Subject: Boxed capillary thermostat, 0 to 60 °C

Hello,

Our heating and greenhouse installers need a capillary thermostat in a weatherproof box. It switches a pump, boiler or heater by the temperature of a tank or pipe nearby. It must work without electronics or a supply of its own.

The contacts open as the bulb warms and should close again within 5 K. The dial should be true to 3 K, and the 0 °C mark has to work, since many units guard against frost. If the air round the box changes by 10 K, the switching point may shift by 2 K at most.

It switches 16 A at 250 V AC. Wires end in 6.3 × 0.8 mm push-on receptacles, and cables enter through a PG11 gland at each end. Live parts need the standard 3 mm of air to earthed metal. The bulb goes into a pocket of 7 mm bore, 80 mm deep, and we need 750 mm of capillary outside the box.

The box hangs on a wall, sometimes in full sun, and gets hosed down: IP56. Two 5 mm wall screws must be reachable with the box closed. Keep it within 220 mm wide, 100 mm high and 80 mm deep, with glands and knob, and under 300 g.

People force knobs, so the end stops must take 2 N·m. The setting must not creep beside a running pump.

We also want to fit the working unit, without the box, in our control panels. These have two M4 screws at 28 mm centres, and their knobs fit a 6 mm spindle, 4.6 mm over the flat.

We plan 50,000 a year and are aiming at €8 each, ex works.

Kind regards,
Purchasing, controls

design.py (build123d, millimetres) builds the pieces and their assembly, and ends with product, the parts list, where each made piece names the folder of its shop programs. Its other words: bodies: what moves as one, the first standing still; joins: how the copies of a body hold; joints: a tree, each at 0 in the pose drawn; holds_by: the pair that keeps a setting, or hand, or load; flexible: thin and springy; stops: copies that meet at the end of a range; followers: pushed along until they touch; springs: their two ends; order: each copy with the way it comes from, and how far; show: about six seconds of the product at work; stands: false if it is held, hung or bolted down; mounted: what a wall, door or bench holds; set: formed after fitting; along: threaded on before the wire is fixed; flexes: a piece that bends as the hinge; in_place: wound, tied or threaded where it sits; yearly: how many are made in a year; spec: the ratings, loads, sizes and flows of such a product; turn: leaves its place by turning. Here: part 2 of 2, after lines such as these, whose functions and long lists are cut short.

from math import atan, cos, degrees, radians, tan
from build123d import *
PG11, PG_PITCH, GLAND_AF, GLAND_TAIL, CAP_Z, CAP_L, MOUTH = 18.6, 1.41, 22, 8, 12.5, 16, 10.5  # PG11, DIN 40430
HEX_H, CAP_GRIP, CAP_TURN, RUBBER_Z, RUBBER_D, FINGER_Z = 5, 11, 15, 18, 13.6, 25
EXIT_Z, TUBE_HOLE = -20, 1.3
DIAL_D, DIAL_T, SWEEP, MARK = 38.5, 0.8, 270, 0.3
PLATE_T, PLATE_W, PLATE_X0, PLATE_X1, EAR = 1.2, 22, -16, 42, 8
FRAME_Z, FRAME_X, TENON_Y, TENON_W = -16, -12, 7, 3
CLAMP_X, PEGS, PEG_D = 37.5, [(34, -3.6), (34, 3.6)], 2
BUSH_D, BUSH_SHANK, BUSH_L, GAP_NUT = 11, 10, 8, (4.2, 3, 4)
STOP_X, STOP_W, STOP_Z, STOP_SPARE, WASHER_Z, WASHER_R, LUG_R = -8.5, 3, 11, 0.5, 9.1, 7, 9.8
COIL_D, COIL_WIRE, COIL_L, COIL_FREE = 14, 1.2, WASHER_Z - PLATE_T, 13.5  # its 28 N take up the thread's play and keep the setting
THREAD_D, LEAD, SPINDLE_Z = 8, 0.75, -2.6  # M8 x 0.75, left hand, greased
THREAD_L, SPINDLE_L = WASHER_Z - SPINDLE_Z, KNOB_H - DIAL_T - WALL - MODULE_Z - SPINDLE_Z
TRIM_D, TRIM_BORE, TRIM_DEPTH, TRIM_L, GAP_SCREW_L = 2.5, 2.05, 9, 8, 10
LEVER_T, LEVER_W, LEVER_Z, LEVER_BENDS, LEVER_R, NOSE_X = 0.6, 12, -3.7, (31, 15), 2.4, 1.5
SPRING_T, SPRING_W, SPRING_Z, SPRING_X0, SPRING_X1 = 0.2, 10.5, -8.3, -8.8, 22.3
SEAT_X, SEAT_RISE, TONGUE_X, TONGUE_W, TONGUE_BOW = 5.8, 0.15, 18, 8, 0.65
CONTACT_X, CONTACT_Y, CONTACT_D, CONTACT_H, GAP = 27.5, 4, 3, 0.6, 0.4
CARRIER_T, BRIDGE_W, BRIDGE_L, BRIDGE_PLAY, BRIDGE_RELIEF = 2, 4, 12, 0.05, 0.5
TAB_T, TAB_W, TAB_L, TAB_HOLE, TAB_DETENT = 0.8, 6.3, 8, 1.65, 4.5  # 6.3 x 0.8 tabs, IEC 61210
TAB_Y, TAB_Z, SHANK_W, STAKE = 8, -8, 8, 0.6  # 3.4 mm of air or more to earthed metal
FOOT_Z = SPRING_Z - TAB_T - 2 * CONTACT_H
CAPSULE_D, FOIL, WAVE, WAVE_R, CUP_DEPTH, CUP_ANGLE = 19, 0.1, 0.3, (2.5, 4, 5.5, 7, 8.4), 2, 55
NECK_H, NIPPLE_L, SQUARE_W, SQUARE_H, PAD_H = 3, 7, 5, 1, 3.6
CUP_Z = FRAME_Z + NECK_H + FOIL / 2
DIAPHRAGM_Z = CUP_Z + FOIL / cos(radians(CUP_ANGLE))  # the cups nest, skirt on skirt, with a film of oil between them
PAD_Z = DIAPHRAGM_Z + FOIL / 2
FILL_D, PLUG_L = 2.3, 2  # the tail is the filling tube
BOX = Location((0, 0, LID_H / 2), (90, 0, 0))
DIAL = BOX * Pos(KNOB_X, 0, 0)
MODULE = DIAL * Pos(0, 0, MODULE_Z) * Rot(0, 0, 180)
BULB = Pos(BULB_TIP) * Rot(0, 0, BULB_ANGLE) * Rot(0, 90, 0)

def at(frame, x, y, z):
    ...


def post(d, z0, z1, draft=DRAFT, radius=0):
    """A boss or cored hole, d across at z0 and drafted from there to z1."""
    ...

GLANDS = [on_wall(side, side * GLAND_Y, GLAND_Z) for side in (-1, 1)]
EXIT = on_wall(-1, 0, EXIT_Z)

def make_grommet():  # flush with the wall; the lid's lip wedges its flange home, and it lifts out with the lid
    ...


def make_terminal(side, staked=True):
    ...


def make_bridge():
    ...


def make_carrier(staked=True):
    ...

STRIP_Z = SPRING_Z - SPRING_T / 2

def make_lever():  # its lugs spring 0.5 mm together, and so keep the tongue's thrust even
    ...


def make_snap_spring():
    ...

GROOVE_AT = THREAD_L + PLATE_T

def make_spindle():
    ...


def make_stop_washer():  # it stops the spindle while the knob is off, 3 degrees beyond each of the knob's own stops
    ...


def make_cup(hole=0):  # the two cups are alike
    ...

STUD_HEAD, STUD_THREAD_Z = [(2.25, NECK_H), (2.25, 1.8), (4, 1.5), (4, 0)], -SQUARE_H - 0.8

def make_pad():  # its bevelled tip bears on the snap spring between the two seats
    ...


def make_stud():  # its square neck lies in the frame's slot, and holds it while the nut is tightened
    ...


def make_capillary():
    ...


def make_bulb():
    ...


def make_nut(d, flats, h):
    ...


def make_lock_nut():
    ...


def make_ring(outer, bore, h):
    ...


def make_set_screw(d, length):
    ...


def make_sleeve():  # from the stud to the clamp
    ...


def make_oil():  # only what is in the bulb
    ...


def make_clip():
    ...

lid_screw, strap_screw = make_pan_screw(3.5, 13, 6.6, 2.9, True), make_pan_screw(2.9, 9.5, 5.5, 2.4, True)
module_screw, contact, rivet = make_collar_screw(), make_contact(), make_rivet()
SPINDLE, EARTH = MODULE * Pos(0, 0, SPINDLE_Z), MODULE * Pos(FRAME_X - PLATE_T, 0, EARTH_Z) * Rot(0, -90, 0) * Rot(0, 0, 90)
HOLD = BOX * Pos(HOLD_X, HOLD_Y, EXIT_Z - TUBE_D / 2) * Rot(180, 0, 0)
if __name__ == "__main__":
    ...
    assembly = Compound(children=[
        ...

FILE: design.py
        MODULE * Pos(CLAMP_X, 0, FRAME_Z - PLATE_T) * Rot(180, 0, 0) * make_lock_nut(),  # Clamp nut-1
        MODULE * Pos(0, TAB_Y) * make_terminal(1),  # Line terminal-1
        MODULE * Pos(0, -TAB_Y) * make_terminal(-1),  # Load terminal-1
        *[MODULE * Pos(CONTACT_X, y, FOOT_Z) * contact for y in (CONTACT_Y, -CONTACT_Y)],  # Contact
        MODULE * make_lever(),  # Lever-1
        MODULE * Pos(0, 0, SPRING_Z) * make_snap_spring(),  # Snap spring-1

        MODULE * Pos(0, 0, SPRING_Z) * make_carrier(),  # Carrier-1
        MODULE * Pos(CONTACT_X, 0, SPRING_Z) * make_bridge(),  # Bridge-1
        *[MODULE * Pos(CONTACT_X, y, SPRING_Z - TAB_T) * Rot(180, 0, 0) * contact for y in (CONTACT_Y, -CONTACT_Y)],  # Contact
        MODULE * Pos(CONTACT_X, 0, SPRING_Z + CARRIER_T + GAP + GAP_SCREW_L) * make_set_screw(3, GAP_SCREW_L),  # Gap screw-1
        SPINDLE * make_spindle(),  # Spindle-1
        MODULE * Pos(0, 0, PLATE_T) * make_ring(COIL_D, COIL_D - 2 * COIL_WIRE, COIL_L),  # Friction spring-1
        SPINDLE * Pos(0, 0, THREAD_L) * make_stop_washer(),  # Stop washer-1
        SPINDLE * Pos(0, 0, GROOVE_AT) * Rot(0, 0, 180) * make_clip(),  # Clip-1
        MODULE * Pos(0, 0, LEVER_Z + TRIM_L) * make_set_screw(TRIM_D, TRIM_L),  # Calibration screw-1
        MODULE * Pos(0, 0, FRAME_Z) * make_stud(),  # Stud-1
        MODULE * Pos(0, 0, FRAME_Z - PLATE_T - 1) * make_ring(10, 5.3, 1),  # Stud washer-1
        MODULE * Pos(0, 0, FRAME_Z - PLATE_T - 1) * Rot(180, 0, 0) * make_nut(5, 8, 4.7),  # Stud nut-1
        MODULE * Pos(0, 0, CUP_Z) * Rot(180, 0, 0) * make_cup(TUBE_HOLE),  # Rear cup-1
        MODULE * Pos(0, 0, DIAPHRAGM_Z) * Rot(180, 0, 0) * make_cup(),  # Diaphragm-1
        MODULE * Pos(0, 0, PAD_Z) * make_pad(),  # Pad-1
        make_capillary(),  # Capillary-1
        make_sleeve(),  # Sleeve-1
        BOX * EXIT * make_grommet(),  # Grommet-1
        HOLD * make_ring(7, 3.2, 0.5),  # Capillary washer-1
        HOLD * Pos(0, 0, 0.5) * strap_screw,  # Capillary screw-1
        BULB * make_bulb(),  # Bulb-1
        BULB * make_oil(),  # Oil-1
        BULB * post(FILL_D, 0, PLUG_L, 0),  # Plug-1
    ])

FRONT, BACK, LEFT, RIGHT, DOWN, TAIL = [0, -1, 0], [0, 1, 0], [-1, 0, 0], [1, 0, 0], [0, 0, -1], list(-Plane(BULB).z_dir)
LEVER_SWING = degrees(atan(LEAD * SWEEP / 360 / CONTACT_X))
SNAP_SWING = degrees(atan(GAP / (SEAT_X + CONTACT_X + 1.1)))
STROKE = SPRING_Z - SPRING_T - PAD_Z - PAD_H + SEAT_X * tan(radians(SNAP_SWING))
PALE, GLAND = "#ece7dc plastic", {"bought": "cable gland PG11", "material": "PA6", "finish": "#dfd9ce plastic"}


def made(folder, material, finish, **more):
    return {"folder": folder, "material": material, "finish": finish, **more}


def thread(male, d, pitch, z0, z1):
    return {"male": male, "d": d, "pitch": pitch, "from": [0, 0, z0], "to": [0, 0, z1]}


def put(names, way=FRONT, travel=30):
    return {"put": names.split(", "), "from": way, "travel": travel}


def each(name, count):
    return ", ".join(f"{name}-{k + 1}" for k in range(count))


def outward(k, length=1):
    return list(length * Plane(BOX * GLANDS[k - 1]).z_dir)


product = {
    "name": "Boxed capillary thermostat",
    "yearly": 50000,
    "pieces": {
        "Base": made("base", "PC V0", PALE),  # base and lid: a UV-stabilised enclosure grade
        "Lid": made("lid", "PC V0", PALE),
        "Strap": made("strap", "galvanised steel DX51D", "zinc steel"),
        "Bezel": made("bezel", "ABS", "black plastic"),
        "Knob": made("knob", "ABS", "black plastic"),
        "Dial": made("dial", "aluminium 1050-H14", "aluminium"),
        "Front plate": made("front_plate", "steel DC01", "zinc steel"),
        "Bush": made("bush", "cold-heading steel C10C", "zinc steel", set=True, threads=[thread(False, THREAD_D, LEAD, BUSH_L, 0)]),
        "Rear frame": made("rear_frame", "steel DC01", "zinc steel", set=True),
        "Earth tab": made("earth_tab", "brass C260", "brass"),
        "Block": made("block", "bakelite", "#6b2f22 plastic"),
        "Line terminal": made("line_terminal", "brass C260", "brass", set=True),
        "Load terminal": made("load_terminal", "brass C260", "brass", set=True),
        "Bridge": made("bridge", "copper", "copper"),
        "Carrier": made("carrier", "PBT-GF30 V0", "white plastic", set=True),
        "Lever": made("lever", "stainless spring steel 301", "stainless steel", flexible=True),
        "Snap spring": made("snap_spring", "stainless spring steel 301", "stainless steel", flexible=True),
        "Spindle": made("spindle", "brass C360", "brass", threads=[thread(True, THREAD_D, LEAD, 0, THREAD_L)]),
        "Friction spring": made("friction_spring", "spring steel", "blackened steel"),
        "Stop washer": made("stop_washer", "steel DC01", "zinc steel"),
        "Stud": made("stud", "stainless steel 304", "stainless steel", threads=[thread(True, 5, 0.8, STUD_THREAD_Z, -NIPPLE_L)]),
        "Rear cup": made("rear_cup", "stainless spring steel 301", "stainless steel", flexible=True),
        "Diaphragm": made("diaphragm", "stainless spring steel 301", "stainless steel", flexible=True),
        "Pad": made("pad", "stainless steel 304", "stainless steel"),
        "Capillary": made("capillary", "copper", "copper", flexible=True),  # soft, not springy: it is bent by hand
        "Bulb": made("bulb", "copper", "copper", set=True),
        "Grommet": made("grommet", "rubber EPDM", "#ece7dc rubber"),
        "Contact": {"bought": "bimetal contact rivet 3 x 0.6, shank 1.5, faced with 0.4 of AgNi10", "material": "copper", "finish": "silver", "set": True},
        "Oil": {"bought": "silicone oil 5 cSt", "material": "silicone", "finish": "clear", "grams": 1},
        "Plug": {"bought": "copper pin 2.3 x 2", "material": "copper", "finish": "copper"},
        "Gland body": {**GLAND, "threads": [thread(True, PG11, PG_PITCH, 0, -GLAND_TAIL), thread(True, PG11, PG_PITCH, 7.5, 20)]},
        "Cap nut": {**GLAND, "threads": [thread(False, PG11, PG_PITCH, 0, CAP_GRIP)]},
        "Cable seal": {**GLAND, "material": "rubber NBR", "finish": "black rubber"},
        "Locknut": {**GLAND, "bought": "locknut PG11", "threads": [thread(False, PG11, PG_PITCH, 0, HEX_H)]},
        "Lid screw": {"bought": "TAPPING 3.5x13"},
        "Strap screw": {"bought": "TAPPING 2.9x9.5"},
        "Capillary screw": {"bought": "TAPPING 2.9x9.5"},
        "Capillary washer": {"bought": "ISO7089 M3"},
        "Module screw": {"bought": "ISO 7380-2 M4x12 button head screw with collar", "material": "bolt steel 23MnB4", "finish": "zinc steel", "threads": [thread(True, 4, 0.7, 0, -12)]},
        "Pillar": {"bought": "STANDOFF M4x12"},
        "Clamp screw": {"bought": "ISO7045 M3x25"},
        "Clamp nut": {"bought": "ISO10511 M3"},
        "Gap screw": {"bought": "ISO4026 M3x10"},
        "Gap nut": {"bought": "STANDOFF M3x4"},
        "Calibration screw": {"bought": "ISO4026 M2.5x8"},
        "Stud nut": {"bought": "ISO4032 M5"},
        "Stud washer": {"bought": "ISO7089 M5"},
        "Earth rivet": {"bought": "RIVET 2x2"},
        "Clip": {"bought": "DIN6799 5"},
        "Knob ring": {"bought": "knob compression ring 9.6 x 3.5", "material": "spring steel", "finish": "blackened steel", "flexible": True},
        "Gasket": {"bought": "closed-cell EPDM sponge strip 2.5 x 3, self-adhesive, ends glued", "material": "foam", "finish": "black rubber"},
        "Spindle seal": {"bought": "ORING 6x2"},
        "Lid screw seal": {"bought": "ORING 4x1"},
        "Module screw seal": {"bought": "ORING 4x1.5"},
        "Gland seal": {"bought": "ORING 19x1"},
        "Sleeve": {"bought": "silicone insulating sleeving 1.5 x 0.5", "material": "silicone", "finish": "white rubber"},
    },
    "bodies": {"frame": ["Base-1"], "knob": ["Knob-1", "Knob ring-1", "Dial-1", "Spindle-1", "Stop washer-1", "Clip-1", "Calibration screw-1"],
               "lever": ["Lever-1"], "blade": ["Snap spring-1", "Carrier-1", "Bridge-1", "Contact-3", "Contact-4"], "pad": ["Pad-1"]},
    "joins": [
        ["Knob-1", "Spindle-1", "press"], ["Knob ring-1", "Knob-1", "clamp"],  # the ring keeps the slit hub tight
        ["Dial-1", "Knob-1", "glue"], ["Rear frame-1", "Front plate-1", "stake"], ["Bush-1", "Front plate-1", "stake"],
        *[[name, "Front plate-1", "press"] for name in ("Pillar-1", "Pillar-2", "Gap nut-1")],  # self-clinching
        ["Line terminal-1", "Block-1", "stake"], ["Load terminal-1", "Block-1", "stake"],
        ["Contact-1", "Line terminal-1", "stake"], ["Contact-2", "Load terminal-1", "stake"], ["Contact-3", "Bridge-1", "stake"], ["Contact-4", "Bridge-1", "stake"],
        ["Carrier-1", "Snap spring-1", "stake"], ["Carrier-1", "Bridge-1", "stake"],
        ["Snap spring-1", "Lever-1", "snap"],  # sprung into two V notches, in which it rocks
        ["Capillary-1", "Stud-1", "solder"], ["Bulb-1", "Capillary-1", "solder"],  # silver braze, by torch
        # laser welds, after the braze, so that the foil stays hard: the stud through its cup, the skirts at their edge
        ["Stud-1", "Rear cup-1", "weld"], ["Pad-1", "Diaphragm-1", "weld"], ["Diaphragm-1", "Rear cup-1", "weld"],
        ["Plug-1", "Bulb-1", "weld"],  # once the sensor is evacuated and filled, with the bulb at -10 C
        ["Gap screw-1", "Gap nut-1", "glue"], ["Calibration screw-1", "Spindle-1", "glue"], ["Stud nut-1", "Stud-1", "glue"],  # locking lacquer
        ["Module screw-1", "Pillar-1", "glue"], ["Module screw-2", "Pillar-2", "glue"],  # locking patch
        ["Gasket-1", "Lid-1", "glue"], ["Grommet-1", "Capillary-1", "press"], *[[name, "Lid-1", "press"] for name in each("Lid screw seal", 4).split(", ")]],
    "joints": [
        {"name": "dial", "type": "screw", "on": "frame", "moves": "knob", "at": at(MODULE, 0, 0, 0), "axis": BACK, "pitch": -LEAD, "range": [-SWEEP, 0], "holds_by": ["Friction spring-1", "Stop washer-1"]},
        {"name": "lever", "type": "hinge", "on": "frame", "moves": "lever", "at": at(MODULE, CONTACT_X, 0, -1), "axis": [0, 0, -1], "range": [-LEVER_SWING, 0], "flexes": "Lever-1"},
        {"name": "snap", "type": "hinge", "on": "lever", "moves": "blade", "at": at(MODULE, -SEAT_X, 0, STRIP_Z), "axis": [0, 0, 1], "range": [0, SNAP_SWING], "flexes": "Snap spring-1"},
        # the oil swells the capsule; its diaphragm guides the pad and draws it back
        {"name": "capsule", "type": "slide", "on": "frame", "moves": "pad", "at": at(MODULE, 0, 0, PAD_Z - FOIL / 2), "axis": FRONT, "range": [0, STROKE], "flexes": "Diaphragm-1", "holds_by": "load"}],

    "stops": [{"joint": "dial", "at": end, "between": ["Knob-1", "Bezel-1"]} for end in (-SWEEP, 0)]
    + [{"joint": "snap", "at": 0, "between": ["Contact-3", "Contact-1"]}, {"joint": "snap", "at": SNAP_SWING, "between": ["Carrier-1", "Gap screw-1"]}],
    "followers": [{"joint": "lever", "between": ["Lever-1", "Calibration screw-1"], "toward": 1}, {"joint": "snap", "between": ["Snap spring-1", "Pad-1"], "toward": -1}],

    "springs": [{"copy": "Friction spring-1", "from": ["frame", at(MODULE, 0, 0, PLATE_T)], "to": ["knob", at(MODULE, 0, 0, WASHER_Z)]}],
    # the sensor is finished, filled and leak-tested on its own. The lid goes over the spindle turned, clear of the bulb
    "order": [
        {"group": "sensor", "steps": [
            put("Stud-1"), put("Capillary-1", BACK, 10), put("Rear cup-1"), {"group": "front cup", "steps": [put("Diaphragm-1"), put("Pad-1")]}, put("@front cup"),
            put("Stud washer-1", BACK, 6), put("Stud nut-1", BACK, 6), *[{"put": [name], "along": "Capillary-1"} for name in ("Sleeve-1", "Grommet-1")],
            put("Bulb-1", TAIL, 10), {"put": ["Oil-1"], "in_place": "poured"}, put("Plug-1", TAIL, 10)]},
        {"group": "block", "steps": [
            {"group": "line", "steps": [put("Line terminal-1"), put("Contact-1")]}, {"group": "load", "steps": [put("Load terminal-1"), put("Contact-2")]},
            put("Block-1"), put("@line", RIGHT, 35), put("@load", RIGHT, 35)]},
        {"group": "lever", "steps": [
            {"group": "bridge", "steps": [put("Bridge-1"), put("Contact-3, Contact-4", BACK)]},
            {"group": "blade", "steps": [put("Carrier-1"), put("Snap spring-1", BACK), put("@bridge", BACK)]}, put("Lever-1"), put("@blade", BACK)]},
        {"group": "plate", "steps": [
            put("Front plate-1"), put("Pillar-1, Pillar-2, Gap nut-1", BACK), put("Bush-1"), put("Spindle-1"), put("Calibration screw-1", BACK), put("Gap screw-1"),
            put("Friction spring-1"), put("Stop washer-1"), put("Clip-1", LEFT)]},
        {"group": "cover", "steps": [
            put("Rear frame-1"), put("Earth tab-1", RIGHT), put("Earth rivet-1, Earth rivet-2", RIGHT), put("@sensor", DOWN),
            put("@block"), put("@lever"), put("@plate"), put("Clamp screw-1"), put("Clamp nut-1", BACK, 7),
            {"group": "lid", "steps": [put("Lid-1"), put("Gasket-1", BACK), put(each("Lid screw seal", 4), BACK)]}, {**put("@lid", FRONT, 40), "turn": {"at": at(DIAL, 0, 0, 0), "axis": BACK, "angle": 12}},
            put("Capillary washer-1", BACK), put("Capillary screw-1", BACK),
            put("Spindle seal-1"), put("Bezel-1"), put(each("Module screw seal", 2)), put(each("Module screw", 2))]},
        put("Base-1"), put("Strap-1", BACK), put(each("Strap screw", 2), BACK),
        *[step for k in (1, 2) for step in (
            {"group": f"gland {k}", "steps": [put(f"Gland body-{k}"), put(f"Gland seal-{k}", outward(k, -1))]}, put(f"@gland {k}", outward(k)),
            {"put": [f"Locknut-{k}"], "path": [outward(k, -6.3), [0, -45, 0]]}, put(f"Cable seal-{k}", outward(k)), put(f"Cap nut-{k}", outward(k)))],
        put("@cover", FRONT, 50), put(each("Lid screw", 4)),
        {"group": "knob", "steps": [put("Knob-1"), put("Knob ring-1", BACK), put("Dial-1")]}, put("@knob")],
    "show": [{"move": {"dial": -SWEEP}, "seconds": 1.8}, {"move": {"dial": -SWEEP / 2}, "seconds": 1.2},
             {"move": {"capsule": STROKE - LEAD * SWEEP / 720}, "seconds": 1.2}, {"move": {"dial": 0}, "seconds": 1.2}, {"move": {"capsule": 0}, "seconds": 0.8}],
    "stands": False, "mounted": ["Strap-1"],
    # the watts are what it switches. It is sold without cables: the installer wires the tabs and the earth, behind a 16 A fuse
    "spec": {"volts": 250, "watts": 4000, "ip": 56, "grams": 250, "mates": [["Front plate-1", "holes 28"]],
             "loads": [{"joint": "dial", "newton_metres": 2}, {"in": "Bulb-1", "bar": 4}]},
}
